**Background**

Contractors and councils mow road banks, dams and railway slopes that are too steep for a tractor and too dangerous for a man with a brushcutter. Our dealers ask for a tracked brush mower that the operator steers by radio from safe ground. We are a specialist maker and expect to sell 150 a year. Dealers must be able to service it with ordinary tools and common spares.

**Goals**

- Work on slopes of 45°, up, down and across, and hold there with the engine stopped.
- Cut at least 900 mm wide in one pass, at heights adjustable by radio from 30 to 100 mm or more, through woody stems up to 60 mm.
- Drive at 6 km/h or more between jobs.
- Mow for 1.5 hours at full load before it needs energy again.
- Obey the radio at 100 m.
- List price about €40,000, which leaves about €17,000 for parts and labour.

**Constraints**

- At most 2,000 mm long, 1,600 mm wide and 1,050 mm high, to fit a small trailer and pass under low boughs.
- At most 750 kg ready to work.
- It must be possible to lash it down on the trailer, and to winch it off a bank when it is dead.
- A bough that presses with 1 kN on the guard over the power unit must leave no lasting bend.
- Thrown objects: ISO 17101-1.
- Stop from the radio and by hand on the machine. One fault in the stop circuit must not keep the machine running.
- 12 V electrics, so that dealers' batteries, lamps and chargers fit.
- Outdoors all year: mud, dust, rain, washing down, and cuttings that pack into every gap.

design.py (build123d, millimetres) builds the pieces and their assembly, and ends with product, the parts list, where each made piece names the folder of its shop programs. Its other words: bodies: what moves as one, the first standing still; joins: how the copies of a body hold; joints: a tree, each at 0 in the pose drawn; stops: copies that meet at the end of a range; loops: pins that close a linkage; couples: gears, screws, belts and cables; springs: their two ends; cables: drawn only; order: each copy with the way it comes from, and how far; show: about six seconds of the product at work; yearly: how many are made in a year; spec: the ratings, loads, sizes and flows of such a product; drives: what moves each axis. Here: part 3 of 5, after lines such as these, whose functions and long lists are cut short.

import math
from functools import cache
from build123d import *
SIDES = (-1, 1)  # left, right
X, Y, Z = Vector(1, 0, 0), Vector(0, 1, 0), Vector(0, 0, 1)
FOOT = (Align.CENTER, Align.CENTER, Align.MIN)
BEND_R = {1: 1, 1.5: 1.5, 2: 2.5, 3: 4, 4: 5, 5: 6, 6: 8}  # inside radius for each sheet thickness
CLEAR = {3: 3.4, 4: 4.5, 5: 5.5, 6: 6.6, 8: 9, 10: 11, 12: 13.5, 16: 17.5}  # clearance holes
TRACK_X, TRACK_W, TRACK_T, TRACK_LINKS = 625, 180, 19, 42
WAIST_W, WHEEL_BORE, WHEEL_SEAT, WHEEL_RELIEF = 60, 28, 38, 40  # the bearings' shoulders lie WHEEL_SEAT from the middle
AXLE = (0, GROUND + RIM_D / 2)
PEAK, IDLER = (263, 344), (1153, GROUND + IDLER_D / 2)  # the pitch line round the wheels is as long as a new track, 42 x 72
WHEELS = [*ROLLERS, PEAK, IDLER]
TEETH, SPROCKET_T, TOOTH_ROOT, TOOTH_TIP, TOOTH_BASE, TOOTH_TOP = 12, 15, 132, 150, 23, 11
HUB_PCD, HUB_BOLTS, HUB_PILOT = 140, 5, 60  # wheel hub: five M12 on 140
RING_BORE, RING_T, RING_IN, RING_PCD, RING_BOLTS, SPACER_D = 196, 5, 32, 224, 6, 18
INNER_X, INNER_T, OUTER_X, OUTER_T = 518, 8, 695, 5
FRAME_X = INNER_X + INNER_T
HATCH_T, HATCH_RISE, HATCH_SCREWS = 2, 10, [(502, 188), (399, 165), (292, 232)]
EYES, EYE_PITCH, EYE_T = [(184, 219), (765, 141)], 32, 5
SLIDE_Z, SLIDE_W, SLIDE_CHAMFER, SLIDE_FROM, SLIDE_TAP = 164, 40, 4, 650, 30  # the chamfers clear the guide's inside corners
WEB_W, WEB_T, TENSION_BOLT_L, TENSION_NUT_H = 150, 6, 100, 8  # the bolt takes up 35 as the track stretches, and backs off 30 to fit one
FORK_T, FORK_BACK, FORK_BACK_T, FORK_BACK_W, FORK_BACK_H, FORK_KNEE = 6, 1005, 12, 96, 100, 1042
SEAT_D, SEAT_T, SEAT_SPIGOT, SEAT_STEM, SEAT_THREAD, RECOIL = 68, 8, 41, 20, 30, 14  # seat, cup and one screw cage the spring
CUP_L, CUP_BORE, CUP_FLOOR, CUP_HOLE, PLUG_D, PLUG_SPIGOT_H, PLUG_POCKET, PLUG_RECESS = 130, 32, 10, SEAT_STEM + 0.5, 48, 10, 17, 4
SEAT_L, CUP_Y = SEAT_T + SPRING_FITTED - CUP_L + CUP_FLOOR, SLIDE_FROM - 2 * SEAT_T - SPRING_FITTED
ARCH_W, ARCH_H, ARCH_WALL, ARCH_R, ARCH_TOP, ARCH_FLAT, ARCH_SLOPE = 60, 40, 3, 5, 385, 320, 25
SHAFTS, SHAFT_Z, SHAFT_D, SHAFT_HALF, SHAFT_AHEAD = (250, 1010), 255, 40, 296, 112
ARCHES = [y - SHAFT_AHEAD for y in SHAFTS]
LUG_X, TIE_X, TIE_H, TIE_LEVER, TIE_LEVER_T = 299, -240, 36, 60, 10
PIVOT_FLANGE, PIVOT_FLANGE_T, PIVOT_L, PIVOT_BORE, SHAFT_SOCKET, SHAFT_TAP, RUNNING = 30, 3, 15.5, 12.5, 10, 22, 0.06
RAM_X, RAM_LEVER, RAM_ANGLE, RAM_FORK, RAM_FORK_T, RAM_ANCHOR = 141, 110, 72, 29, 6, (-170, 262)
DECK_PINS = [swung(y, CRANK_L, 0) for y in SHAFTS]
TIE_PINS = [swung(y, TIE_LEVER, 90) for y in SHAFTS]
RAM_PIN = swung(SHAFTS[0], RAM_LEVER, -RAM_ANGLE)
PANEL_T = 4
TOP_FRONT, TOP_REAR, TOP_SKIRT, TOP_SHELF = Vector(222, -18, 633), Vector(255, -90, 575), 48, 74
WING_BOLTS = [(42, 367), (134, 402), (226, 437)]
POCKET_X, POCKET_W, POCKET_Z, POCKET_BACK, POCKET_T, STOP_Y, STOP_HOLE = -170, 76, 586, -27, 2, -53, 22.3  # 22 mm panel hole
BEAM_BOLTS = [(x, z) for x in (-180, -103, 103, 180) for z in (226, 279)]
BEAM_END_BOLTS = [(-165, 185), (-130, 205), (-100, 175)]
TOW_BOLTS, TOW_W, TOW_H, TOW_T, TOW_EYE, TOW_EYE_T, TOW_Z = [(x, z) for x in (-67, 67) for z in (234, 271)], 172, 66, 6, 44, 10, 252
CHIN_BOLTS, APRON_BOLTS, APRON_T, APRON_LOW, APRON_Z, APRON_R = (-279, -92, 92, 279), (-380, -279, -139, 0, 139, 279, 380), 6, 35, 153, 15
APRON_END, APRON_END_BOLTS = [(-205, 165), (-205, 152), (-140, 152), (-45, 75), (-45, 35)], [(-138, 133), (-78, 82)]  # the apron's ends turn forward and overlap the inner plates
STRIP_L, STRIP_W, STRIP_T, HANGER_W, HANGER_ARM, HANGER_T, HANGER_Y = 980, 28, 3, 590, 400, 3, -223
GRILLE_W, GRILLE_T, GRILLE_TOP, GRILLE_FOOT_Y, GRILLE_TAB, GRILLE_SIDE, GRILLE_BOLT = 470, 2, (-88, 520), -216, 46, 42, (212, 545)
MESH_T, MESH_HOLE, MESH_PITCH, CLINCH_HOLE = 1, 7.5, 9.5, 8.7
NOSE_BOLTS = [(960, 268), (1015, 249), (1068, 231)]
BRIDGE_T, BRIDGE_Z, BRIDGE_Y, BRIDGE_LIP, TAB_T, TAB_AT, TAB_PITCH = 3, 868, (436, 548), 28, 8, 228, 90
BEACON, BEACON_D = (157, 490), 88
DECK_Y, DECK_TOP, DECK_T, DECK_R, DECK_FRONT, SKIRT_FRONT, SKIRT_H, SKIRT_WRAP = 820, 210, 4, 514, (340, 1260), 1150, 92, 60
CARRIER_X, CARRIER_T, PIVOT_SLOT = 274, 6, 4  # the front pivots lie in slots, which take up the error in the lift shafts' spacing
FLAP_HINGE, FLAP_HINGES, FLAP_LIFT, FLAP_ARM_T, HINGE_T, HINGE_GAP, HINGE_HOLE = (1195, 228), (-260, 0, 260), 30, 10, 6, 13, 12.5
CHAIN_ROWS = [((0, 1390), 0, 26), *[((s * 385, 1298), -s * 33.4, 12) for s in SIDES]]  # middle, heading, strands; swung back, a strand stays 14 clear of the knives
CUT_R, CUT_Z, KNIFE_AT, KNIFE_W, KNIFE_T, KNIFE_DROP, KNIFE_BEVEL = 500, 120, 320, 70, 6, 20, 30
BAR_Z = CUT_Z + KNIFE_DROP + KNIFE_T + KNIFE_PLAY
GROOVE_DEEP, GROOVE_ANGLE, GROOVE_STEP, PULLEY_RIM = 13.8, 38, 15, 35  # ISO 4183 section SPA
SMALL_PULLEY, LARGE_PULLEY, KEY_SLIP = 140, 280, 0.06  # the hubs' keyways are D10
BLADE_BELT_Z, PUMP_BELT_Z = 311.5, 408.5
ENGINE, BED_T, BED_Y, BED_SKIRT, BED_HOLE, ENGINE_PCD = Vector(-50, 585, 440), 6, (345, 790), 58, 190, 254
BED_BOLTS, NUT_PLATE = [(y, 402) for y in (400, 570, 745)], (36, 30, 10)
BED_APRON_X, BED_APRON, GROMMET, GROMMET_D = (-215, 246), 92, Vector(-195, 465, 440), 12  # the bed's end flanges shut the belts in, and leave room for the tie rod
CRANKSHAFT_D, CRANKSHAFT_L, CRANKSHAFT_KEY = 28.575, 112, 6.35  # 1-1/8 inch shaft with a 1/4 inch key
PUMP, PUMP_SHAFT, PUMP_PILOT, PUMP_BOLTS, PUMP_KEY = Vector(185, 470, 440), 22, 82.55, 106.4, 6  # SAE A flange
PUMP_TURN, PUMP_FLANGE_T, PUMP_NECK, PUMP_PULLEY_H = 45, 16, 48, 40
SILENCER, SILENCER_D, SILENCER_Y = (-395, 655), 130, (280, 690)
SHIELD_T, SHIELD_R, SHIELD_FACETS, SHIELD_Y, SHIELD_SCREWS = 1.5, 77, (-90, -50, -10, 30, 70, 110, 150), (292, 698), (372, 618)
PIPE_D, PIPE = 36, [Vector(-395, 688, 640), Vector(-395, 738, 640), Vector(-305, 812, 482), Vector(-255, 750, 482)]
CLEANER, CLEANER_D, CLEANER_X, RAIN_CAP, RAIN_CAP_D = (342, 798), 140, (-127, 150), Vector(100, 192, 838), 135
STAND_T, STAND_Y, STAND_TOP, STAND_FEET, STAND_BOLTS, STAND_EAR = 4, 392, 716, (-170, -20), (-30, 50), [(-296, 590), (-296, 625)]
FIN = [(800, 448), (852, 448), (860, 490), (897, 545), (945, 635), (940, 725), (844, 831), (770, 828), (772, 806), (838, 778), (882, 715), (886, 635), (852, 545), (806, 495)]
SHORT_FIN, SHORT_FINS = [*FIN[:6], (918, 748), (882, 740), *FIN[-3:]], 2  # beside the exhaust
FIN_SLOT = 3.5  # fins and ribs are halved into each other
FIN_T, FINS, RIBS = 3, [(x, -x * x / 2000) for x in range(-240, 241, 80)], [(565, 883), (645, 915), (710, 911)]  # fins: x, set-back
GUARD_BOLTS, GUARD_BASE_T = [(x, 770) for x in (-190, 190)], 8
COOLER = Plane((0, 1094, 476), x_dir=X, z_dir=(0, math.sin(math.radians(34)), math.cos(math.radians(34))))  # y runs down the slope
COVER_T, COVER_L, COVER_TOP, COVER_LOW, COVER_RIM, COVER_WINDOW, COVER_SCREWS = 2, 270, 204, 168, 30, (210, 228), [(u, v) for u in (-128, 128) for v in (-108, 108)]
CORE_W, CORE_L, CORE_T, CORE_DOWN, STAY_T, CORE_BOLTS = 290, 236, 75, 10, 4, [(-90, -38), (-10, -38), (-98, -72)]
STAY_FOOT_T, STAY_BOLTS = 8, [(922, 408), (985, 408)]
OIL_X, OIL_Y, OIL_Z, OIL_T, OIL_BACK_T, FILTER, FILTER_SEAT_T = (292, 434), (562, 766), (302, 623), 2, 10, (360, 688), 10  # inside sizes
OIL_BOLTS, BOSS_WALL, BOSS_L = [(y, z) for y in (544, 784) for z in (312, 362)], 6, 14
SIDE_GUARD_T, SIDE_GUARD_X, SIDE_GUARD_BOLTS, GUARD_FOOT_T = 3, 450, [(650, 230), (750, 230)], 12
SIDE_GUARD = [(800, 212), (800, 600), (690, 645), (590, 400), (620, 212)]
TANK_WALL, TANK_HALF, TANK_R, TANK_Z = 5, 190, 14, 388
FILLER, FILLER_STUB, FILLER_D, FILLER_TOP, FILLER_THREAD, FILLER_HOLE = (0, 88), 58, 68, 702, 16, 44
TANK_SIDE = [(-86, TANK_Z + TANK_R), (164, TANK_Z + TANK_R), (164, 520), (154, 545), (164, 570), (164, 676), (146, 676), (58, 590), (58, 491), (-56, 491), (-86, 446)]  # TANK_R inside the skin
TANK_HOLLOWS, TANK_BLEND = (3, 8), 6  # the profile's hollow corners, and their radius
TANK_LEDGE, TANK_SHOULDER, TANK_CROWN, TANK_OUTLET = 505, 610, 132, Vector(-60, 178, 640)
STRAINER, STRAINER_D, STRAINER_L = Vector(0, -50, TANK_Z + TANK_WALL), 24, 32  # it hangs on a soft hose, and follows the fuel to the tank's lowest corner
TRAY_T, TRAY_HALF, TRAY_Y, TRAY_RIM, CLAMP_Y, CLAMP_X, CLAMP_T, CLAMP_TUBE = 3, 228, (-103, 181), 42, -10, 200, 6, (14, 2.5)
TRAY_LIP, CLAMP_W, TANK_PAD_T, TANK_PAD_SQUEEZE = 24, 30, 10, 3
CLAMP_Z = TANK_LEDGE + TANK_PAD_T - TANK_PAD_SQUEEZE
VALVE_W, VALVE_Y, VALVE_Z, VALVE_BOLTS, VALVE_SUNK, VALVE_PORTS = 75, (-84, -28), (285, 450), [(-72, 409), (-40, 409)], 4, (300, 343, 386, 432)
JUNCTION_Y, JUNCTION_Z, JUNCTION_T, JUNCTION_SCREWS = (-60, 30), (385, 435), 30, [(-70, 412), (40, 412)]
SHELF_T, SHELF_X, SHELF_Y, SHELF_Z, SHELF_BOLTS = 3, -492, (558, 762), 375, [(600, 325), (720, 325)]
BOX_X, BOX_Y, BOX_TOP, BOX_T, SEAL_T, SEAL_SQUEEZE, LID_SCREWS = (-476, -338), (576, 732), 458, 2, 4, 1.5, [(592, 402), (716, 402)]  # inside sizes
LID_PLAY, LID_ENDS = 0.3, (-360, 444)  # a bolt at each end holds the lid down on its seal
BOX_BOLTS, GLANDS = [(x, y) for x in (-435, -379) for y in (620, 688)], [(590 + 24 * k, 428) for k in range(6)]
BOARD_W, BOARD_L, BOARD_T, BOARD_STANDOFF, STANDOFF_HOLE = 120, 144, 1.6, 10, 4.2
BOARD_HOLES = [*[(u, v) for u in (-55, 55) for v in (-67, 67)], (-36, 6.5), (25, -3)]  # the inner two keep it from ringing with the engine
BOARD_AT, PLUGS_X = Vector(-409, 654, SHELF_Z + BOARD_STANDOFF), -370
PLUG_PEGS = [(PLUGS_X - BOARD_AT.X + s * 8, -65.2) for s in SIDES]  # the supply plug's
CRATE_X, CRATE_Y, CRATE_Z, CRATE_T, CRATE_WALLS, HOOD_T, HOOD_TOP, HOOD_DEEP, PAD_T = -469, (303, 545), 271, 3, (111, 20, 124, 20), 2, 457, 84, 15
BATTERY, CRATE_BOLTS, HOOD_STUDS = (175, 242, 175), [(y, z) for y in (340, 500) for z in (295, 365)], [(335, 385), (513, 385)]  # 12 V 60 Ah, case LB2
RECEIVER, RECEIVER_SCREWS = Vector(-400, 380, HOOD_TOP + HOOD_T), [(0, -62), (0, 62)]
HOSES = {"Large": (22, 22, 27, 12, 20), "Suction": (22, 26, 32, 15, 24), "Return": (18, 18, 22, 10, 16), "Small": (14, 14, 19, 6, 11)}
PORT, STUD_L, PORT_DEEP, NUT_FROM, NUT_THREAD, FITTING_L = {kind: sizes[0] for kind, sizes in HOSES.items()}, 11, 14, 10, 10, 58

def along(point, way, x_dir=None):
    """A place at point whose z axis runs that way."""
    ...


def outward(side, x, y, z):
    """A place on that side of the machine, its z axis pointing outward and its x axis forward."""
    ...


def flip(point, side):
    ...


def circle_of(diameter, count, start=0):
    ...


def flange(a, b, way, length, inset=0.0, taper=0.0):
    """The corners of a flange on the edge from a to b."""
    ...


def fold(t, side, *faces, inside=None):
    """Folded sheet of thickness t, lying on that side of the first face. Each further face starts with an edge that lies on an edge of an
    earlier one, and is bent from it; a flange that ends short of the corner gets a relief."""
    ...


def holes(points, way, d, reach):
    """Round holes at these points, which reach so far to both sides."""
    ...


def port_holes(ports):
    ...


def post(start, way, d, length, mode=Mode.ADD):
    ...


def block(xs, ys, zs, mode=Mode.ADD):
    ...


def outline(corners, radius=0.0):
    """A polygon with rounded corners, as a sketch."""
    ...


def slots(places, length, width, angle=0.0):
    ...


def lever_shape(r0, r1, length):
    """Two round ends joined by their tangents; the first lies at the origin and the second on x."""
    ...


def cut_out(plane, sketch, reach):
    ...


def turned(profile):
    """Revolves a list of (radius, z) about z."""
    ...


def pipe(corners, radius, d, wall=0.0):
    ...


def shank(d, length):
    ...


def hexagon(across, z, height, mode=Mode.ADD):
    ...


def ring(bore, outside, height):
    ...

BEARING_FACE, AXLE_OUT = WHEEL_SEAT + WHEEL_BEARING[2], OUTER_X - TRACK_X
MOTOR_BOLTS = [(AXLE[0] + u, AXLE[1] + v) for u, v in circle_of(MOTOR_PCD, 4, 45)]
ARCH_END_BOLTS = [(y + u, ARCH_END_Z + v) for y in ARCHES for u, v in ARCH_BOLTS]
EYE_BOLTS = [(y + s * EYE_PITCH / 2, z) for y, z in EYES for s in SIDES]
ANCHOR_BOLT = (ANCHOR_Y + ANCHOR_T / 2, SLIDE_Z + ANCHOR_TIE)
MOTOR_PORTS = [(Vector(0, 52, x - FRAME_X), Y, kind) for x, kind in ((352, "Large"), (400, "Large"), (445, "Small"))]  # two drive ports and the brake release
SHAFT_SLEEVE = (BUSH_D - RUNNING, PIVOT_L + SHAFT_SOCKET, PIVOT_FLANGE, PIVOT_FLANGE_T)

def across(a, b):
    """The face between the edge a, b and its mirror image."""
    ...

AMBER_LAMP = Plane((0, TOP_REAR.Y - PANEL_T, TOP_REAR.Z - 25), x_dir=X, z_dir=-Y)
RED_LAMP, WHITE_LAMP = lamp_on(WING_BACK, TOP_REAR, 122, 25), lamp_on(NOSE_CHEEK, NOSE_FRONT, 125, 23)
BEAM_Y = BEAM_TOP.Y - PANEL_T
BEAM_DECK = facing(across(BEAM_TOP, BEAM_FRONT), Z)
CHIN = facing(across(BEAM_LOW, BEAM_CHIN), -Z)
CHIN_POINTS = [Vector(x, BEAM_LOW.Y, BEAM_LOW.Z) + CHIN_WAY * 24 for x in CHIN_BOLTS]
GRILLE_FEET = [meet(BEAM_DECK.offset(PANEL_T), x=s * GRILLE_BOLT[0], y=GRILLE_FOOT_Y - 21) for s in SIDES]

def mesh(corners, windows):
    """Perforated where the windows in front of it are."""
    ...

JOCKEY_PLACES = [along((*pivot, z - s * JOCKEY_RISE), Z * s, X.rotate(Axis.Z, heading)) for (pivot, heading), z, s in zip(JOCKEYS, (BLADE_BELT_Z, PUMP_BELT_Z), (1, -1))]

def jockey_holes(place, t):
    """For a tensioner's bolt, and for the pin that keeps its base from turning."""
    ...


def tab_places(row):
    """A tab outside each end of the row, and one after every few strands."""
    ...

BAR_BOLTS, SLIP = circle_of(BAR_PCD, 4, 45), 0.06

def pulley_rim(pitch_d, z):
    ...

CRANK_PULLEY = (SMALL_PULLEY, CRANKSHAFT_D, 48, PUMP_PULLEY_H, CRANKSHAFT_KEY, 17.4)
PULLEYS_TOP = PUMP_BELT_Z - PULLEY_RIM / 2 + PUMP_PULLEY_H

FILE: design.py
# ---- Engine and pump ----

ENGINE_BOLTS = [ENGINE + Vector(p) for p in circle_of(ENGINE_PCD, 4, 45)]
PUMP_SCREWS = [PUMP + Vector(p) for p in circle_of(PUMP_BOLTS, 2, PUMP_TURN)]
TORQUE_POST, TORQUE_POST_D, TORQUE_POST_L, TORQUE_ARM_Z, TORQUE_ARM_T = ENGINE - Y * 130 - Z * BED_T, 16, 66, 376, 6
STARTER, STARTER_STUD, FUSE_EYE_T = Vector(-170, -108, 105), 16, 2  # the starter's M8 terminal, on the engine
STAND_SCREWS = [Vector(x, STAND_Y - 26, ENGINE.Z) for x in STAND_FEET]


def make_engine_bed():
    half, under = CARRIER_X - BED_T, ENGINE.Z - BED_T
    top = across(Vector(half, BED_Y[0], under), Vector(half, BED_Y[1], under))
    ends = [flange(*[Vector(x, y, under) for x in BED_APRON_X], -Z, deep) for y, deep in zip(BED_Y, (BED_SKIRT, BED_APRON))]
    with BuildPart() as part:
        add(fold(BED_T, Z, top, flange(top[1], top[2], -Z, BED_SKIRT), flange(top[3], top[0], -Z, BED_SKIRT), *ends))
        holes([ENGINE], Z, BED_HOLE, BED_T + 1)
        holes(ENGINE_BOLTS, Z, CLEAR[10], BED_T + 1)
        holes([PUMP], Z, PUMP_PILOT + 0.45, BED_T + 1)
        with Locations(*[Location(p, (0, 0, PUMP_TURN)) for p in PUMP_SCREWS]):
            Box(CLEAR[10], CLEAR[10], 3 * BED_T, mode=Mode.SUBTRACT)  # for the carriage bolts' necks
        jockey_holes(JOCKEY_PLACES[1], BED_T)
        holes([GROMMET], Z, GROMMET_D, BED_T + 1)
        holes(STAND_SCREWS, Z, 6, BED_T + 1)
        holes([(*p, ENGINE.Z) for p in GUARD_BOLTS], Z, CLEAR[8], BED_T + 1)
        holes([(s * half, *p) for s in SIDES for p in BED_BOLTS], X, CLEAR[10], BED_T + 1)
    return part.part


def make_grommet():
    r = GROMMET_D / 2
    with BuildPart() as part:
        turned([(3, 2), (r + 3, 2), (r + 3, 0), (r + 0.2, 0), (r + 0.2, -BED_T), (r + 1.5, -BED_T), (r - 1, -BED_T - 3), (3, -BED_T - 3)])
    return part.part


def make_nut_plate():
    with BuildPart() as part:
        with BuildSketch():
            RectangleRounded(*NUT_PLATE[:2], 5)
        extrude(amount=NUT_PLATE[2])
        holes([(0, 0)], Z, 10, NUT_PLATE[2])
    return part.part


def make_torque_post():
    with BuildPart() as part:
        Cylinder(TORQUE_POST_D / 2, TORQUE_POST_L, align=FOOT)
    return part.part


TORQUE_BUSH_D = 26


def make_torque_bush():
    """It lets the clutch's arm float on the post, so that the clutch's bearing is not strained."""
    inside, outside = TORQUE_POST_D / 2 - 0.2, TORQUE_BUSH_D / 2 + 0.2
    with BuildPart() as part:
        turned([(inside, -4), (outside, -4), (outside, TORQUE_ARM_T), (outside + 3, TORQUE_ARM_T), (outside + 3, TORQUE_ARM_T + 4), (inside, TORQUE_ARM_T + 4)])
    return part.part


@cache
def make_engine_block():
    """Vertical-shaft V-twin; the crankshaft's axis meets the mounting face at the origin, the cylinders point forward."""
    with BuildPart() as part:
        turned([(17.55, 0), (145, 0), (145, 22), (132, 40), (132, 220), (0, 220), (0, 100), (17.55, 100)])
        for heading in (45, 135):
            with Locations(Location((0, 0, 130), (0, 0, heading))):
                with Locations((170, 0, 0)):
                    Box(120, 92, 92)
                with GridLocations(13, 1, 8, 1):
                    with Locations((178, 0, 0)):
                        Box(5, 120, 120)
                with Locations((252, 0, 0)):
                    Box(46, 108, 112)
        block((-212, -165), (135, 185), (20, 76))  # exhaust elbow
        post((-128, -108, 85), Z, 76, 135)  # starter
        post(STARTER, X, 18, 20)
        post(STARTER, -X, 8, STARTER_STUD)
        post((-140, -130, 190), (-28, -38, 60), 20, 76)  # oil filler
        post((-166, -165, 246), (-28, -38, 60), 38, 18)
        post((-120, -42, 46), -X, 60, 32)  # oil filter pad
        holes([p - ENGINE for p in ENGINE_BOLTS], Z, 10, 22)
    return part.part


def make_main_fuse():
    """Its eye lies on the starter's terminal, which is the z axis."""
    with BuildPart() as part:
        extrude(slots([(14, 0)], 50, 22), amount=FUSE_EYE_T)
        block((17, 39), (-11, 11), (0, 24))
        holes([(0, 0)], Z, CLEAR[8], FUSE_EYE_T)
    return part.part


def make_engine_shroud():
    plan = [(-95, -160), (95, -160), (165, -70), (165, 60), (205, 170), (150, 232), (-150, 232), (-205, 170), (-165, 60), (-172, -120)]
    with BuildPart() as part:
        extrude(Location((0, 0, 220)) * outline(plan, 25), amount=70)
        loft([Location((0, 0, 290)) * outline(plan, 25), Location((0, 0, 326)) * outline([(0.9 * u, 0.86 * v) for u, v in plan], 25)], ruled=True)
        turned([(0, 326), (132, 326), *[p for k in range(4) for p in ((132 - 4 * k, 333 + 12 * k), (124 - 4 * k, 333 + 12 * k), (124 - 4 * k, 338 + 12 * k), (128 - 4 * k, 338 + 12 * k))][:-2],
                (118, 374), *[p for r in range(108, 30, -14) for p in ((r, 374), (r, 369), (r - 7, 369), (r - 7, 374))], (0, 374)])  # fan screen
        with PolarLocations(0, 12):
            with Locations((74, 0, 350)):
                Box(100, 4, 47)
        post((-35, -120, 315), -Y, 44, 51)  # throttle body's mouth
        block((-70, 70), (150, 222), (300, 336))  # control unit
    return part.part


def make_engine_oil_filter():
    with BuildPart() as part:
        post((-152, -42, 46), -X, 68, 66)
        fillet(part.edges().sort_by(Axis.X)[0], 8)
    return part.part


CRANK_KEY_L, CRANK_SHOULDER = 88, PULLEYS_TOP - ENGINE.Z
CRANK_BOLT = (11.11, 1.27, 45)  # 7/16-20 UNF


def make_crankshaft():
    r = CRANKSHAFT_D / 2
    with BuildPart() as part:
        turned([(0, -CRANKSHAFT_L), (r, -CRANKSHAFT_L), (r, CRANK_SHOULDER), (17.5, CRANK_SHOULDER), (17.5, 99.9), (0, 99.9)])
        holes([(0, 0, -CRANKSHAFT_L)], Z, CRANK_BOLT[0], 40)
        extrude(Location(Plane.YZ.offset(r - 3.5)) * slots([(0, CRANK_SHOULDER - 2 - CRANK_KEY_L / 2)], CRANK_KEY_L, CRANKSHAFT_KEY, 90), amount=10, mode=Mode.SUBTRACT)
    return part.part


def make_crank_bolt():
    with BuildPart() as part:  # with its captive washer
        shank(CRANK_BOLT[0], CRANK_BOLT[2])
        Cylinder(18, 4, align=FOOT)
        hexagon(16, 4, 7)
    return part.part


CLUTCH_TOP, CLUTCH_SEAT = PUMP_BELT_Z - PULLEY_RIM / 2, ENGINE.Z - CRANKSHAFT_L - 10


def make_clutch_field():
    with BuildPart() as part:
        post((0, 0, 360), Z, 150, 26)
        extrude(Location((0, 0, TORQUE_ARM_Z), (0, 0, -90)) * lever_shape(50, 21, (ENGINE - TORQUE_POST).Y), amount=TORQUE_ARM_T)
        holes([(0, 0, 380)], Z, 45.1, 30)
        holes([(0, (TORQUE_POST - ENGINE).Y, TORQUE_ARM_Z)], Z, TORQUE_BUSH_D, TORQUE_ARM_T)
    return part.part


def make_clutch_rotor():
    """Rotor, armature and pulley, as they turn when it is engaged."""
    r, low = (CRANKSHAFT_D + SLIP) / 2, BLADE_BELT_Z - PULLEY_RIM / 2
    with BuildPart() as part:
        turned([(6, CLUTCH_SEAT), (26, CLUTCH_SEAT), (26, low), *pulley_rim(SMALL_PULLEY, BLADE_BELT_Z), (45, low + PULLEY_RIM), (45, 336), (78, 336), (78, 359.5), (22.5, 359.5),
                (22.5, CLUTCH_TOP), (r, CLUTCH_TOP), (r, CLUTCH_SEAT + 9), (6, CLUTCH_SEAT + 9)])
        block((0, CRANK_PULLEY[5]), (-CRANKSHAFT_KEY / 2, CRANKSHAFT_KEY / 2), (CLUTCH_SEAT + 9, CLUTCH_TOP), Mode.SUBTRACT)
    return part.part


def facet(angle, reach, y):
    """A point round the silencer; angle runs from the left side toward the top."""
    a = math.radians(angle)
    return Vector(SILENCER[0] - reach * math.cos(a), y, SILENCER[1] + reach * math.sin(a))


SHIELD_BOSSES = [(facet(a, SHIELD_R, y), (facet(a, 1, 0) - facet(a, 0, 0))) for a in SHIELD_FACETS[1::3] for y in SHIELD_SCREWS]
PIPE_WAY = (PIPE[2] - PIPE[1]).normalized()
PIPE_FACE = PIPE_WAY.cross(Vector(-1, 0.45, 0).cross(PIPE_WAY)).normalized()
PIPE_SHIELD = Plane((PIPE[1] + PIPE[2]) / 2 + PIPE_FACE * (PIPE_D / 2 + 10), x_dir=PIPE_WAY, z_dir=PIPE_FACE)
PIPE_BOSSES = [(PIPE_SHIELD.from_local_coords((u, 0)), PIPE_FACE) for u in (-55, 55)]
SILENCER_TAPS = [Vector(x, STAND_Y + STAND_T, z) for x, z in STAND_EAR]


def make_silencer():
    rear, front = (Vector(SILENCER[0], y, SILENCER[1]) for y in SILENCER_Y)
    with BuildPart() as part:
        post(rear, Y, SILENCER_D, (front - rear).length)
        post(rear, Y, SILENCER_D - 10, 5, Mode.SUBTRACT)  # rolled seam
        post(rear + Vector(0, 6, -8), -Y, 36, 22)  # tail pipe
        post(rear + Vector(0, 60, -8), -Y, 31, 80, Mode.SUBTRACT)
        pipe(PIPE, 24, PIPE_D)
        block((SILENCER[0] + 45, -283), (STAND_Y + STAND_T, STAND_Y + STAND_T + 14), (578, 650))
        for at, way in SHIELD_BOSSES + PIPE_BOSSES:
            post(at, -way, 14, 16)
            holes([at], way, 6, 11)
        holes(SILENCER_TAPS, Y, 8, 14)
        add(make_engine_block().moved(Location(ENGINE)), mode=Mode.SUBTRACT)
    return part.part


def make_silencer_shield():
    half = (SHIELD_FACETS[1] - SHIELD_FACETS[0]) / 2
    reach = SHIELD_R / math.cos(math.radians(half))
    faces = {a: [facet(a + s * half, reach, y) for s, y in ((-1, SHIELD_Y[0]), (-1, SHIELD_Y[1]), (1, SHIELD_Y[1]), (1, SHIELD_Y[0]))] for a in SHIELD_FACETS}
    with BuildPart() as part:
        add(fold(SHIELD_T, -Z, *faces.values()))
        for a in SHIELD_FACETS[2:4] + SHIELD_FACETS[5:6]:  # toward the receiver and the engine it has no slots
            face = Plane(facet(a, SHIELD_R, sum(SHIELD_Y) / 2), x_dir=Y, z_dir=facet(a, 1, 0) - facet(a, 0, 0))
            cut_out(face, slots([(u, v) for u in (-98, 98) for v in (-11, 11)], 135, 7), SHIELD_T + 1)
        for at, way in SHIELD_BOSSES:
            holes([at], way, CLEAR[6], SHIELD_T + 1)
    return part.part


def make_pipe_shield():
    top = [Vector(u, v) for u, v in ((-95, -26), (95, -26), (95, 26), (-95, 26))]
    with BuildPart() as part:
        add(fold(SHIELD_T, Z, top, flange(top[0], top[1], (0, -0.5, -1), 22, taper=6), flange(top[2], top[3], (0, 0.5, -1), 22, taper=6)))
        cut_out(Plane.XY, slots([(0, s * 13) for s in SIDES], 140, 6), SHIELD_T + 1)
        holes([PIPE_SHIELD.to_local_coords(at) for at, _ in PIPE_BOSSES], Z, CLEAR[6], SHIELD_T + 1)
    return part.part


CLEANER_SCREWS = [Vector(x, CLEANER[0], STAND_TOP) for x in STAND_BOLTS]


def make_engine_stand():
    """It carries the silencer and the air cleaner."""
    low, high = ENGINE.Z + STAND_T, STAND_TOP - STAND_T
    face = [Vector(x, STAND_Y, z) for x, z in ((-195, low), (5, low), (75, 640), (75, high), (-55, high), (-110, 642), (-312, 642), (-312, 578), (-195, 560))]
    with BuildPart() as part:
        add(fold(STAND_T, Y, face, flange(face[0], face[1], -Y, 42), flange(face[3], face[4], -Y, 72)))
        cut_out(Plane.XZ.offset(-STAND_Y), outline([(-145, 485), (-40, 485), (0, 600), (-145, 600)], 15), STAND_T + 1)
        holes(STAND_SCREWS, Z, CLEAR[6], STAND_T + 1)
        holes(CLEANER_SCREWS, Z, CLEAR[8], STAND_T + 1)
        holes(SILENCER_TAPS, Y, CLEAR[8], STAND_T + 1)
    return part.part


def make_air_cleaner():
    (y, z), (left, right) = CLEANER, CLEANER_X
    with BuildPart() as part:
        post((left, y, z), X, CLEANER_D - 6, right - left)
        fillet(part.edges().filter_by(GeomType.CIRCLE), 10)
        for x, w in ((left + 62, 14), (left + 84, 8), (left + 105, 30), (right - 70, 30)):
            post((x, y, z), X, CLEANER_D + (4 if w < 20 else -1), w)  # the lid's rim and the clamp bands
        block((STAND_BOLTS[0] - 16, STAND_BOLTS[1] + 16), (y - 20, y + 20), (STAND_TOP, z))
        with Locations(*[Location((left + 165, y, z), (turn, 0, 0)) for turn in range(-30, 61, 15)]):
            Box(58, 3, CLEANER_D + 2)  # stiffening ribs
        catch = Plane((left + 52, y - 44, z - 44), x_dir=X, z_dir=-Y - Z)  # the lid's wire catch
        extrude(Location(catch) * (slots([(0, 0)], 70, 24) - slots([(0, 0)], 64, 18)), amount=14)
        post((RAIN_CAP.X, y, RAIN_CAP.Z - 12), -Y, 56, y - RAIN_CAP.Y - 30)
        r = RAIN_CAP_D / 2
        revolve(Location(Plane(RAIN_CAP, x_dir=X, z_dir=Z)) * outline([(0, -12), (13, -12), (15, -4), (r - 14, 2), (r - 3, 9), (r, 16), (r, 52), (0, 52)]), Axis(RAIN_CAP, Y))  # domed, with its nut
        post((ENGINE.X - 35, y, ENGINE.Z + 315), Y, 44, ENGINE.Y - 171 - y)  # duct to the throttle body
        holes(CLEANER_SCREWS, Z, 8, 16)
    return part.part


PUMP_PORTS = [*[(Vector(x, -60, z), -Y, "Large") for z in (64, 165) for x in (-28, 28)],  # right and left drive
              (Vector(58, 0, 135), X, "Suction"), (Vector(30, 60, 235), Y, "Return"), (Vector(28, -60, 235), -Y, "Small")]  # suction, case drain, charge pressure
PUMP_SHAFT_L, PUMP_KEY_L = PUMP.Z - CLUTCH_TOP - 1, 32


def make_pump():
    """Tandem axial piston pump with charge pump, flushing valves and four proportional solenoids."""
    with BuildPart() as part:
        with BuildSketch():
            RectangleRounded(116, 134, 22)
        extrude(amount=PUMP_FLANGE_T)
        post((0, 0, 0), Z, 72, PUMP_NECK)
        with BuildSketch(Plane.XY.offset(PUMP_NECK)):
            RectangleRounded(116, 120, 10)
        extrude(amount=260 - PUMP_NECK)
        post((0, 0, 260), Z, 84, 34)
        post((0, 0, 0), -Z, PUMP_PILOT, BED_T)
        for y in (-27, 27):
            for z in (75, 195):
                post((50, y, z), X, 38, 52)
        holes([(0, 0, 0)], Z, 26.1, 60)
        holes([p - PUMP for p in PUMP_SCREWS], Z, CLEAR[10], PUMP_FLANGE_T)
        port_holes(PUMP_PORTS)
    return part.part


def make_pump_shaft():
    r = PUMP_SHAFT / 2
    with BuildPart() as part:
        turned([(0, -PUMP_SHAFT_L), (r, -PUMP_SHAFT_L), (r, CRANK_SHOULDER), (13, CRANK_SHOULDER), (13, 59.9), (0, 59.9)])
        holes([(0, 0, -PUMP_SHAFT_L)], Z, 8, 22)
        extrude(Location(Plane.YZ.offset(r - 3.5)) * slots([(0, CRANK_SHOULDER - 2 - PUMP_KEY_L / 2)], PUMP_KEY_L, PUMP_KEY, 90), amount=10, mode=Mode.SUBTRACT)
    return part.part


# ---- Guards and cooler ----

def fin(corners):
    with BuildPart() as part:
        extrude(outline(corners), amount=FIN_T / 2, both=True)
        for z, y in RIBS:
            block((y - 45, y), (z - FIN_SLOT / 2, z + FIN_SLOT / 2), (-FIN_T, FIN_T), Mode.SUBTRACT)
    return part.part


def make_guard_fin():
    return fin(FIN)


def make_short_fin():
    return fin(SHORT_FIN)


def make_guard_rib():
    line = [(FINS[0][0] - 12, FINS[0][1]), *FINS[1:-1], (FINS[-1][0] + 12, FINS[-1][1])]
    with BuildPart() as part:
        extrude(outline([(x, y - 20) for x, y in line] + [(x, y + 20) for x, y in line[::-1]]), amount=FIN_T / 2, both=True)
        for x, y in FINS:
            block((x - FIN_SLOT / 2, x + FIN_SLOT / 2), (y, y + 30), (-FIN_T, FIN_T), Mode.SUBTRACT)
    return part.part


def make_guard_base():
    with BuildPart() as part:
        extrude(outline([(-252, 752), (252, 752), (252, 828), (90, 856), (-90, 856), (-252, 828)], 5), amount=GUARD_BASE_T)
        holes(GUARD_BOLTS, Z, 8, GUARD_BASE_T)
    return part.part


def make_side_guard():
    face = [Vector(SIDE_GUARD_X, y, z) for y, z in SIDE_GUARD]
    y, top = SIDE_GUARD[1]
    with BuildPart() as part:
        add(fold(SIDE_GUARD_T, X, face, [Vector(SIDE_GUARD_X - u, y, z) for u, z in ((0, 340), (0, top), (125, top - 20), (125, 380))]))
        for k in range(5):
            z = 385 + 44 * k
            cut_out(Plane.YZ.offset(SIDE_GUARD_X), outline([(618 + 18 * k, z + 14), (772, z - 24), (772, z - 2), (626 + 18 * k, z + 34)], 4), SIDE_GUARD_T + 1)
            cut_out(Plane.XZ.offset(-y), slots([(SIDE_GUARD_X - 66, z + 4)], 84, 20), SIDE_GUARD_T + 1)
        holes([(SIDE_GUARD_X, *p) for p in SIDE_GUARD_BOLTS], X, CLEAR[8], SIDE_GUARD_T + 1)
    return part.part


def make_guard_foot():
    with BuildPart() as part:
        extrude(outline([(630, DECK_TOP), (770, DECK_TOP), (764, 248), (636, 248)]), amount=GUARD_FOOT_T)
        holes(SIDE_GUARD_BOLTS, Z, 8, GUARD_FOOT_T)
    return part.part


COVER_WINDOWS = [[(u * COVER_WINDOW[0] / 2, v * COVER_WINDOW[1] / 2) for u, v in ((-1, -1), (1, -1), (1, 1), (-1, 1))],
                 *[[(s * u, v + dv) for u, dv in ((122, 8), (170 - 8 * k, -10), (167 - 8 * k, 14), (122, 32))] for s in SIDES for k, v in enumerate((-92, -46, 0, 46))]]


def make_cooler_cover():
    top = [Vector(u, v) for u, v in ((-COVER_TOP, -COVER_L / 2), (COVER_TOP, -COVER_L / 2), (COVER_LOW, COVER_L / 2), (-COVER_LOW, COVER_L / 2))]
    with BuildPart() as part:
        add(fold(COVER_T, Z, top, *[flange(a, b, -Z, COVER_RIM if k != 2 else 18, inset=0.5 if k else 5.5) for k, (a, b) in enumerate(zip(top, [*top[1:], top[0]]))]))
        for window in COVER_WINDOWS:
            cut_out(Plane.XY, outline(window, 3), COVER_T + 1)
        holes(COVER_SCREWS, Z, CLEAR[6], COVER_T + 1)
    return part.part


def make_cooler_mesh():
    with BuildPart() as part:
        add(mesh([(-186, -124), (186, -124), (156, 124), (-156, 124)], COVER_WINDOWS))
        holes(COVER_SCREWS, Z, CLEAR[6], MESH_T + 1)
    return part.part


COOLER_PORTS = [(Vector(s * CORE_W / 2, 62, -46), X * s, "Return") for s in SIDES]
CORE_TAPS = [(Vector(s * CORE_W / 2, v, w), X * s) for s in SIDES for v, w in CORE_BOLTS]


def make_oil_cooler():
    back = -CORE_DOWN - CORE_T
    with BuildPart() as part:
        block((-CORE_W / 2, CORE_W / 2), (-CORE_L / 2, CORE_L / 2), (back, -CORE_DOWN))
        with GridLocations(1, 14, 1, 15):
            with Locations((0, 0, -CORE_DOWN)):
                Box(CORE_W - 70, 7, 8, mode=Mode.SUBTRACT)  # fins between the tubes
        for u, v in COVER_SCREWS:
            post((u, v, -MESH_T), -Z, 16, CORE_DOWN)
        post((0, 0, back), -Z, 210, 26)  # fan cowl
        post((0, 0, back), -Z, 90, 45)
        holes([(u, v, -MESH_T) for u, v in COVER_SCREWS], Z, 6, 14)
        for at, way in CORE_TAPS:
            holes([at], way, 8, 16)
        port_holes(COOLER_PORTS)
    return part.part

def make_cooler_stay():
    with BuildPart() as part:
        extrude(outline([(ARCHES[1] - 15, ARCH_TOP), (960, ARCH_TOP), (1080, 428), (1085, 456), (998, 515), (965, 492), (900, 412)], 4), amount=STAY_T)
        holes([(p.Y, p.Z) for v, w in CORE_BOLTS for p in [COOLER.from_local_coords((0, v, w))]], Z, CLEAR[8], STAY_T)
        holes(STAY_BOLTS, Z, CLEAR[8], STAY_T)
    return part.part


def make_stay_foot():
    with BuildPart() as part:
        extrude(outline([(ARCHES[1] - 15, ARCH_TOP), (960, ARCH_TOP), (998, 398), (998, 421), (910, 421)], 4), amount=STAY_FOOT_T)
        holes(STAY_BOLTS, Z, 8, STAY_FOOT_T)
    return part.part


# ---- Tanks ----

OIL_TOP = OIL_Z[1] + OIL_T
OIL_PORTS = [(Vector(385, OIL_Y[0] - OIL_T, 335), -Y), (Vector(392, 588, OIL_TOP), Z), (Vector(335, OIL_Y[0] - OIL_T, 420), -Y)]  # suction, filler, brakes' return
FILTER_SCREWS = [(0, s * 60) for s in SIDES]


def make_oil_tank_back():
    back = [Vector(OIL_X[0], y, z) for y, z in ((OIL_Y[0], OIL_Z[0]), (OIL_Y[0], OIL_Z[1]), (OIL_Y[1], OIL_Z[1]), (OIL_Y[1], OIL_Z[0]))]
    with BuildPart() as part:
        add(fold(OIL_T, -X, back, *[flange(a, b, X, OIL_X[1] - OIL_X[0]) for a, b in (back[:2], back[2:])]))
        holes([at for at, _ in OIL_PORTS[::2]], Y, 20, OIL_T + 1)
    return part.part


def make_oil_tank_shell():
    side = [Vector(OIL_X[1], y, z) for y, z in ((OIL_Y[0], OIL_Z[0]), (OIL_Y[1], OIL_Z[0]), (OIL_Y[1], OIL_Z[1]), (OIL_Y[0], OIL_Z[1]))]
    with BuildPart() as part:
        add(fold(OIL_T, X, side, *[flange(a, b, -X, OIL_X[1] - OIL_X[0]) for a, b in (side[:2], side[2:])]))
        holes([OIL_PORTS[1][0]], Z, 20, OIL_T + 1)
        holes([(*FILTER, OIL_TOP)], Z, 80, OIL_T + 1)
    return part.part


def make_oil_tank_strap():
    with BuildPart() as part:
        extrude(outline([(530, 296), (798, 296), (798, 378), (530, 378)], 8), amount=OIL_BACK_T)
        cut_out(Plane.XY, slots([(664, 337)], 170, 40), OIL_BACK_T)
        holes(OIL_BOLTS, Z, CLEAR[6], OIL_BACK_T)
    return part.part


def make_tank_boss():
    return ring(PORT["Return"], PORT["Return"] + 2 * BOSS_WALL, BOSS_L)


def make_suction_boss():
    return ring(PORT["Suction"], PORT["Suction"] + 2 * BOSS_WALL, BOSS_L)


def make_filter_seat():
    with BuildPart() as part:
        extrude(slots([(0, 0)], 144, 104, 90), amount=FILTER_SEAT_T)
        holes([(0, 0)], Z, 78, FILTER_SEAT_T)
        holes(FILTER_SCREWS, Z, 8, FILTER_SEAT_T)
    return part.part


FILTER_PORT = (Vector(0, 42, 95), Y, "Return")


def make_return_filter():
    with BuildPart() as part:
        post((0, 0, 0), -Z, 76, 170)
        extrude(slots([(0, 0)], 140, 96, 90), amount=12)
        post((0, 0, 0), Z, 82, 70)
        with BuildSketch(Plane.XY.offset(70)):
            RectangleRounded(84, 84, 14)
        extrude(amount=62)
        with GridLocations(60, 60, 2, 2):
            with Locations((0, 0, 135)):
                Cylinder(7, 6)  # the lid's screws
        holes(FILTER_SCREWS, Z, CLEAR[8], 12)
        port_holes([FILTER_PORT])
    return part.part


def make_breather():
    with BuildPart() as part:
        shank(PORT["Return"], STUD_L)
        turned([(0, 0), (13, 0), (13, 8), (21, 10), (21, 28), (17, 32), (0, 32)])
    return part.part


def tank_body(inset):
    with BuildPart() as part:
        with BuildSketch(Plane.YZ) as side:
            add(outline(TANK_SIDE))
            fillet([side.vertices().sort_by_distance(TANK_SIDE[k])[0] for k in TANK_HOLLOWS], TANK_R + TANK_BLEND)
        extrude(amount=TANK_HALF - TANK_R, both=True)
        for s in SIDES:
            split(bisect_by=Plane((s * (TANK_HALF - TANK_R), 0, TANK_SHOULDER), z_dir=(-s * (TANK_SIDE[5][1] - TANK_SHOULDER), 0, TANK_CROWN - TANK_HALF + TANK_R)))
        offset(amount=TANK_R - inset, kind=Kind.ARC)
        post((*FILLER, FILLER_TOP - inset), -Z, FILLER_STUB - 2 * inset, 130)
        neck = part.faces().filter_by(GeomType.CYLINDER).sort_by_distance((*FILLER, FILLER_TOP))[0].edges().filter_by(GeomType.LINE, reverse=True)
        fillet(neck.sort_by(Axis.Z)[:-1], TANK_BLEND + inset)
        fillet(part.faces().sort_by(Axis.Z)[-1].edges(), TANK_BLEND - inset)
    return part.part


def make_fuel_tank():
    with BuildPart() as part:
        add(tank_body(0))
        add(tank_body(TANK_WALL), mode=Mode.SUBTRACT)
        holes([(*FILLER, FILLER_TOP)], Z, FILLER_HOLE, TANK_WALL + 1)
        holes([TANK_OUTLET], Y, 12, TANK_WALL + 1)
    return part.part


def make_filler_cap():
    with BuildPart() as part:
        turned([(FILLER_D / 2, -FILLER_THREAD), (41, -FILLER_THREAD), (41, 2), (38, 5), (0, 5), (0, 0), (FILLER_D / 2, 0)])
        with PolarLocations(41, 16):
            with Locations((0, 0, -7)):
                Box(4, 5, 16)
    return part.part


def make_fuel_nipple():
    with BuildPart() as part:  # the bush's barb spreads behind the tank's wall
        turned([(2.5, -25), (3.5, -25), (3.5, -11), (5.5, -11), (7.2, -7), (7.2, -TANK_WALL - 0.3), (6.3, -TANK_WALL - 0.3), (6.3, 0), (10, 0), (10, 4), (4, 4), (4, 22), (2.5, 22)])
    return part.part


def make_fuel_strainer():
    r = STRAINER_D / 2
    with BuildPart() as part:
        turned([(0, 0), (r - 3, 0), (r, 3), (r, 18), (3.5, 22), (3.5, STRAINER_L), (2.5, STRAINER_L), (2.5, 6), (0, 6)])
    return part.part


CLAMP_BOLTS = [(s * CLAMP_X, CLAMP_Y) for s in SIDES]


def make_tank_tray():
    floor = across(Vector(TRAY_HALF, TRAY_Y[0], TANK_Z), Vector(TRAY_HALF, TRAY_Y[1], TANK_Z))
    with BuildPart() as part:
        add(fold(TRAY_T, -Z, floor, flange(floor[1], floor[2], Z, TRAY_RIM), flange(floor[3], floor[0], Z, TRAY_RIM), *[flange(a, b, Z, TRAY_LIP, inset=1) for a, b in (floor[:2], floor[2:])]))
        holes([(*p, TANK_Z) for p in CLAMP_BOLTS], Z, CLEAR[8], TRAY_T + 1)
        holes([(TRAY_HALF, *p) for p in VALVE_BOLTS], X, CLINCH_HOLE, TRAY_T + 1)
        holes([(-TRAY_HALF, *p) for p in JUNCTION_SCREWS], X, CLINCH_HOLE, TRAY_T + 1)
    return part.part


def make_clamp_spacer():
    return ring(CLAMP_TUBE[0] - 2 * CLAMP_TUBE[1], CLAMP_TUBE[0], CLAMP_Z - TANK_Z)


def make_tank_clamp():
    with BuildPart() as part:
        extrude(slots([(0, CLAMP_Y)], 2 * CLAMP_X + CLAMP_W, CLAMP_W), amount=CLAMP_T)
        holes(CLAMP_BOLTS, Z, CLEAR[8], CLAMP_T)
    return part.part


def make_tank_pad():
    with BuildPart() as part:
        with BuildSketch():
            RectangleRounded(2 * (TANK_HALF - TANK_R), CLAMP_W, 3)
        extrude(amount=TANK_PAD_T)
    return part.part


VALVE_X = TRAY_HALF + TRAY_T
BRAKE_PORTS = [*[(Vector(VALVE_X + VALVE_W, sum(VALVE_Y) / 2, z), X, "Small") for z in VALVE_PORTS],  # left brake, right brake, charge pressure, test point
               (Vector(VALVE_X + VALVE_W / 2, VALVE_Y[1], 430), Y, "Return")]  # tank


def make_brake_valve():
    with BuildPart() as part:
        block((VALVE_X, VALVE_X + VALVE_W), VALVE_Y, VALVE_Z)
        post((VALVE_X + VALVE_W / 2, VALVE_Y[1], 350), Y, 38, 56)  # solenoid
        holes([(VALVE_X, *p) for p in VALVE_BOLTS], X, CLEAR[6], VALVE_W)
        holes([(VALVE_X + VALVE_W, *p) for p in VALVE_BOLTS], X, 11, VALVE_SUNK)
        port_holes(BRAKE_PORTS)
    return part.part


def make_test_point():
    with BuildPart() as part:
        shank(PORT["Small"], STUD_L)
        hexagon(19, 0, 9)
        turned([(0, 9), (7, 9), (7, 16), (10, 16), (10, 36), (8, 38), (0, 38)])
    return part.part


def make_junction_box():
    with BuildPart() as part:
        block((-VALVE_X - JUNCTION_T, -VALVE_X), JUNCTION_Y, JUNCTION_Z)
        fillet(part.edges().filter_by(Axis.X), 6)
        (rear, z), (front, _) = JUNCTION_SCREWS
        extrude(Location(Plane.YZ.offset(-VALVE_X - 4)) * slots([((rear + front) / 2, z)], front - rear + 16, 16), amount=4)
        holes([(-VALVE_X, *p) for p in JUNCTION_SCREWS], X, CLEAR[6], 4)
    return part.part


# ---- Battery and controls ----

WALL_X, CRATE_ROOM = -CARRIER_X - CARRIER_T, (CRATE_Y[0] - 0.2, CRATE_Y[1] + 0.2)


def make_shelf():
    inner, z = WALL_X - SHELF_T, SHELF_Z - SHELF_T
    top = [Vector(x, y, z) for x, y in ((inner, SHELF_Y[0]), (inner, SHELF_Y[1]), (SHELF_X, SHELF_Y[1]), (SHELF_X, SHELF_Y[0]))]
    with BuildPart() as part:
        add(fold(SHELF_T, Z, top, flange(top[0], top[1], -Z, 64, inset=0.5), flange(top[1], top[2], -Z, z - DECK_TOP, inset=0.5), flange(top[2], top[3], -Z, 32, inset=0.5)))
        cut_out(Plane.XZ.offset(-SHELF_Y[1]), outline([(SHELF_X + 28, 240), (inner - 60, 240), (inner - 28, 340), (SHELF_X + 28, 340)], 12), SHELF_T + 1)
        holes([(inner, *p) for p in SHELF_BOLTS], X, CLEAR[6], SHELF_T + 1)
        holes([(*p, z) for p in BOX_BOLTS], Z, CLEAR[6], SHELF_T + 1)
    return part.part


LID_END_SCREWS = [(Vector(LID_ENDS[0], y + s * BOX_T, LID_ENDS[1]), Y * s) for s, y in zip(SIDES, BOX_Y)]


def make_control_box():
    """A channel; its two ends are welded in all round."""
    z, (rear, front) = SHELF_Z + BOX_T, (BOX_Y[0] - BOX_T, BOX_Y[1] + BOX_T)
    floor = [Vector(x, y, z) for x, y in ((BOX_X[0], front), (BOX_X[0], rear), (BOX_X[1], rear), (BOX_X[1], front))]
    with BuildPart() as part:
        add(fold(BOX_T, -Z, floor, *[flange(a, b, Z, BOX_TOP - z) for a, b in (floor[:2], floor[2:])]))
        holes([(*p, z) for p in BOX_BOLTS], Z, CLEAR[6], BOX_T + 1)
        holes([(BOARD_AT.X + u, BOARD_AT.Y + v, z) for u, v in BOARD_HOLES], Z, STANDOFF_HOLE, BOX_T + 1)
        holes([(BOX_X[1], *p) for p in GLANDS], X, 16.5, BOX_T + 1)
        holes([(BOX_X[0], *p) for p in LID_SCREWS], X, CLINCH_HOLE, BOX_T + 1)
    return part.part


def make_box_end():
    with BuildPart() as part:
        block(BOX_X, (SHELF_Z + BOX_T, BOX_TOP), (0, BOX_T))
        fillet(part.edges().filter_by(Axis.Z).group_by(Axis.Y)[0], BEND_R[BOX_T])
        holes([LID_ENDS], Z, CLINCH_HOLE, BOX_T)
    return part.part


def make_control_lid():
    (x0, x1), (y0, y1), z = BOX_X, (BOX_Y[0] - BOX_T - LID_PLAY, BOX_Y[1] + BOX_T + LID_PLAY), BOX_TOP + SEAL_T - SEAL_SQUEEZE
    top = [Vector(x, y, z) for x, y in ((x0 - BOX_T, y0), (x1 + 3, y0), (x1 + 3, y1), (x0 - BOX_T, y1))]
    with BuildPart() as part:
        add(fold(BOX_T, Z, top, *[flange(a, b, -Z, deep, inset=0.3) for a, b, deep in zip(top, [*top[1:], top[0]], (26, 15, 26, 74))]))
        holes([(x0 - BOX_T, *p) for p in LID_SCREWS], X, CLEAR[6], BOX_T + 1)
        holes([at for at, _ in LID_END_SCREWS], Y, CLEAR[6], BOX_T + 1)
    return part.part


def make_lid_seal():
    with BuildPart() as part:
        with BuildSketch():
            Rectangle(BOX_X[1] - BOX_X[0] + 2 * BOX_T, BOX_Y[1] - BOX_Y[0] + 2 * BOX_T)
            Rectangle(BOX_X[1] - BOX_X[0] - 16, BOX_Y[1] - BOX_Y[0] - 16, mode=Mode.SUBTRACT)
        extrude(amount=SEAL_T)
    return part.part


def make_controller_board():
    with BuildPart() as part:
        with BuildSketch():
            Rectangle(BOARD_W, BOARD_L)
        extrude(amount=BOARD_T)
        holes(BOARD_HOLES, Z, 3.2, BOARD_T)
        holes(PLUG_PEGS, Z, 3, BOARD_T)
    return part.part


def make_gland():
    with BuildPart() as part:
        post((0, 0, 0), -Z, 16, 8)
        hexagon(19, 0, 3.5)
        turned([(0, 3.5), (7.6, 3.5), (7.6, 5.5), (10.6, 5.5), (10.6, 20), (7.6, 25), (0, 25)])
        holes([(0, 0)], Z, 10, 30)
    return part.part


def make_gland_nut():
    with BuildPart() as part:
        hexagon(20, 0, 4)
        holes([(0, 0)], Z, 16, 4)
    return part.part


def make_battery_tray():
    """With the hood and the silencer's shield off, the battery lifts and tilts out over the track."""
    inner, (rear, front) = WALL_X - CRATE_T, CRATE_ROOM
    floor = [Vector(x, y, CRATE_Z) for x, y in ((inner, rear), (inner, front), (CRATE_X, front), (CRATE_X, rear))]
    with BuildPart() as part:
        add(fold(CRATE_T, -Z, floor, *[flange(a, b, Z, high, inset=0.5) for a, b, high in zip(floor, [*floor[1:], floor[0]], CRATE_WALLS)]))
        holes([(inner, *p) for p in CRATE_BOLTS], X, CLEAR[6], CRATE_T + 1)
        holes([(CRATE_X, *p) for p in HOOD_STUDS], X, 6, CRATE_T + 1)
    return part.part


HOOD_X = CRATE_X - CRATE_T


def make_battery_hood():
    top = [Vector(x, y, HOOD_TOP) for x, y in ((HOOD_X, CRATE_ROOM[1]), (HOOD_X, CRATE_ROOM[0]), (-300, CRATE_ROOM[0]), (-300, CRATE_ROOM[1]))]
    with BuildPart() as part:
        add(fold(HOOD_T, Z, top, *[flange(a, b, -Z, HOOD_DEEP, inset=0.3) for a, b in (top[0:2], top[1:3], (top[3], top[0]))]))
        holes([(HOOD_X, *p) for p in HOOD_STUDS], X, CLEAR[6], HOOD_T + 1)
        holes([RECEIVER + Vector(p) for p in RECEIVER_SCREWS], Z, CLINCH_HOLE, HOOD_T + 1)
    return part.part


BATTERY_POLES = [Vector(CRATE_X + BATTERY[0] - 25, y, CRATE_Z + BATTERY[2] - 6) for y in (CRATE_Y[0] + 28, CRATE_Y[1] - 28)]


def make_battery():
    top = CRATE_Z + BATTERY[2]
    with BuildPart() as part:
        block((CRATE_X, CRATE_X + BATTERY[0]), CRATE_Y, (CRATE_Z, top))
        chamfer(part.edges().filter_by(Axis.Z) + part.edges().group_by(Axis.Z)[0], BEND_R[CRATE_T])
        block((CRATE_X, CRATE_X + 5), CRATE_Y, (CRATE_Z + 10.5, top), Mode.SUBTRACT)  # above the hold-down ledge
        for pole in BATTERY_POLES:
            block((pole.X - 28, pole.X + 28), (pole.Y - 30, pole.Y + 30), (top - 22, top), Mode.SUBTRACT)
            post((pole.X, pole.Y, top - 22), Z, 18, 20)
    return part.part


def make_battery_pad():
    with BuildPart() as part:
        with BuildSketch():
            RectangleRounded(40, 200, 6)
        extrude(amount=PAD_T)
    return part.part


def make_receiver():
    with BuildPart() as part:
        with BuildSketch():
            RectangleRounded(60, 140, 8)
        extrude(amount=4)
        with BuildSketch():
            RectangleRounded(110, 108, 8)
        extrude(amount=26, taper=4)
        holes(RECEIVER_SCREWS, Z, CLEAR[6], 4)
    return part.part


# ---- Places ----

def inward(side, x, y, z):
    return along((side * x, y, z), -X * side, Y)


def wall(y):
    """The place of a flat plate, drawn in x and z, whose front face lies at y."""
    return Location(Plane.XZ.offset(-y))


def on_side(plane, side, over=False):
    """A place on the right, or its twin on the left, where a flat piece is turned over."""
    return along(flip(plane.origin, side), flip(plane.z_dir, side) * (side if over else 1), flip(plane.x_dir, side))


def arm(x, y, tip):
    """The place of a lever on the lift shaft at y that points to tip."""
    return along((x, y, SHAFT_Z), X, Vector(0, tip[0] - y, tip[1] - SHAFT_Z))


def moved(place, point):
    return (place * Location(point)).position


def port_places(place, ports):
    return [(place * along(at, way), kind) for at, way, kind in ports]


def up(z):
    return Location((0, 0, z))


MOTORS = [along((s * FRAME_X, *AXLE), X * s, Y * s) for s in SIDES]
SPROCKETS = [outward(s, TRACK_X, *AXLE) for s in SIDES]
SPROCKET_HALVES = [half(s, TRACK_X, *AXLE) for s in SIDES for half in (inward, outward)]
HUBS = [outward(s, TRACK_X, *w) for s in SIDES for w in WHEELS]
BEARING_SEATS = [half(s, TRACK_X, *w) * up(WHEEL_SEAT) for s in SIDES for w in WHEELS for half in (inward, outward)]
TENSIONERS = [along((s * TRACK_X, 0, SLIDE_Z), Y, X * s) for s in SIDES]
LEG_WAY = Vector(math.cos(math.radians(ARCH_SLOPE)), 0, -math.sin(math.radians(ARCH_SLOPE)))
RAM_WAY = Vector(0, RAM_PIN[0] - RAM_ANCHOR[0], RAM_PIN[1] - RAM_ANCHOR[1]).normalized()
RAM_PLATES = [RAM_X - RAM_FORK / 2 - RAM_FORK_T, RAM_X + RAM_FORK / 2]
RAM_PINS = [along((RAM_PLATES[0], *p), X, Y) for p in (RAM_ANCHOR, RAM_PIN)]
FLAP_PINS = [along((x - HINGE_GAP / 2 - HINGE_T, *FLAP_HINGE), X, Y) for x in FLAP_HINGES]
PIVOTS = [*[outward(s, CARRIER_X + CARRIER_T, *p) for p in DECK_PINS for s in SIDES], *[along((TIE_X, *p), X, Y) for p in TIE_PINS]]
SHAFT_ENDS = [outward(s, SHAFT_HALF - SHAFT_SOCKET, y, SHAFT_Z) for y in SHAFTS for s in SIDES]
SPINDLE = Location((0, DECK_Y, 0))
KNIVES = [Location((s * KNIFE_AT, DECK_Y, BAR_Z), (0, 0, 90 - 90 * s)) for s in SIDES]
LAMPS = [Location(AMBER_LAMP), *[on_side(plane, s) for plane in (RED_LAMP, WHITE_LAMP) for s in SIDES]]
STOP_BUTTON, BEACON_AT = Location((POCKET_X, STOP_Y, POCKET_Z)), Location((*BEACON, BRIDGE_Z + BRIDGE_T))
FILTER_AT, BOSSES = Location((*FILTER, OIL_TOP + FILTER_SEAT_T)), [along(*port) for port in OIL_PORTS]
PORTS = [*[p for motor in MOTORS for p in port_places(motor, MOTOR_PORTS)], *port_places(Location(COOLER), COOLER_PORTS), *port_places(Location(), BRAKE_PORTS[:3] + BRAKE_PORTS[4:]),
         *port_places(Location(PUMP), PUMP_PORTS), *port_places(FILTER_AT, [FILTER_PORT]), (BOSSES[0] * up(BOSS_L), "Suction"), (BOSSES[2] * up(BOSS_L), "Return")]
FITTINGS = {kind: [place for place, size in PORTS if size == kind] for kind in HOSES}
STUD_PLACES, TERMINAL = [outward(-1, -CRATE_X, *p) for p in HOOD_STUDS], along(ENGINE + STARTER, -X, Y)
CHAIN_TABS = [place for row in CHAIN_ROWS for place in tab_places(row)]
GLAND_PLACES = [along((BOX_X[1] + BOX_T, *p), X, Y) for p in GLANDS]

# Screws, of class 8.8 or better: the standard part and the places where the heads bear. Those without a lock nut carry a thread-locking patch
SCREWS = {
    "Axle screw": ("ISO10642 M8x25", [inward(s, INNER_X, *w) for s in SIDES for w in WHEELS[:-1]]),
    "Axle bolt": ("ISO4017 M10x25", [outward(s, OUTER_X + OUTER_T, *w) for s in SIDES for w in WHEELS[:-1]]),
    "Idler bolt": ("ISO4017 M10x25", [half(s, TRACK_X, *IDLER) * up(AXLE_OUT + FORK_T) for s in SIDES for half in (inward, outward)]),
    "Seat screw": ("ISO4017 M12x120", [t * along((0, 0, SLIDE_FROM - SEAT_L), -Z) for t in TENSIONERS]),
    "Tension bolt": (f"ISO4017 M16x{TENSION_BOLT_L}", [t * along((0, 0, CUP_Y - SEAT_T + PLUG_RECESS - TENSION_BOLT_L), -Z) for t in TENSIONERS]),
    "Bulkhead bolt": ("ISO4017 M8x16", [outward(s, OUTER_X + OUTER_T, *ANCHOR_BOLT) for s in SIDES]),
    "Motor screw": ("ISO4762 M12x20", [inward(s, INNER_X, *p) for s in SIDES for p in MOTOR_BOLTS]),
    "Wheel screw": ("ISO4762 M12x30", [w * Location((*p, SPROCKET_T / 2)) for w in SPROCKETS for p in circle_of(HUB_PCD, HUB_BOLTS, 18)]),
    "Ring bolt": ("ISO4017 M10x90", [w * Location((*p, RING_IN + RING_T)) for w in SPROCKETS for p in circle_of(RING_PCD, RING_BOLTS)]),
    "Eye bolt": ("ISO4017 M8x22", [outward(s, OUTER_X + OUTER_T + EYE_T, *p) for s in SIDES for p in EYE_BOLTS[:2]]),
    "Eye seat bolt": ("ISO4017 M8x20", [outward(s, OUTER_X + OUTER_T + EYE_T, *p) for s in SIDES for p in EYE_BOLTS[2:]]),
    "Hatch screw": ("ISO7380 M5x20", [outward(s, OUTER_X + OUTER_T + HATCH_RISE + HATCH_T, *p) for s in SIDES for p in HATCH_SCREWS]),
    "Frame bolt": ("ISO4017 M10x20", [outward(s, FRAME_X, *p) for s in SIDES for p in ARCH_END_BOLTS + BEAM_END_BOLTS]),
    "Wing bolt": ("ISO4017 M10x25", [outward(s, FRAME_X, *p) for s in SIDES for p in WING_BOLTS]),
    "Nose bolt": ("ISO4017 M8x22", [outward(s, FRAME_X, *p) for s in SIDES for p in NOSE_BOLTS]),
    "Pivot bolt": ("ISO4017 M12x45", [p * up(PIVOT_L + PIVOT_FLANGE_T) for p in PIVOTS]),
    "Shaft bolt": ("ISO4017 M12x45", [p * up(SHAFT_SLEEVE[1] + PIVOT_FLANGE_T) for p in SHAFT_ENDS]),
    "Beam screw": ("ISO7380 M10x16", [along((x, BEAM_Y, z), -Y) for x, z in BEAM_BOLTS]),
    "Tow screw": ("ISO7380 M10x20", [along((x, BEAM_Y - TOW_T, z), -Y) for x, z in TOW_BOLTS]),
    "Hanger screw": ("ISO7380 M6x16", [along(p, CHIN.z_dir) * up(PANEL_T) for p in CHIN_POINTS]),
    "Apron screw": ("ISO7380 M8x25", [along((x, HANGER_Y - APRON_T - STRIP_T, APRON_Z), -Y) for x in APRON_BOLTS]),
    "Apron end screw": ("ISO7380 M8x16", [inward(s, INNER_X - APRON_T, *p) for s in SIDES for p in APRON_END_BOLTS]),
    "Grille foot screw": ("ISO7380 M6x12", [along(p, BEAM_DECK.z_dir) * up(GRILLE_T) for p in GRILLE_FEET]),
    "Grille top screw": ("ISO7380 M6x12", [along((s * GRILLE_BOLT[0], TOP_REAR.Y - PANEL_T, GRILLE_BOLT[1]), -Y) for s in SIDES]),
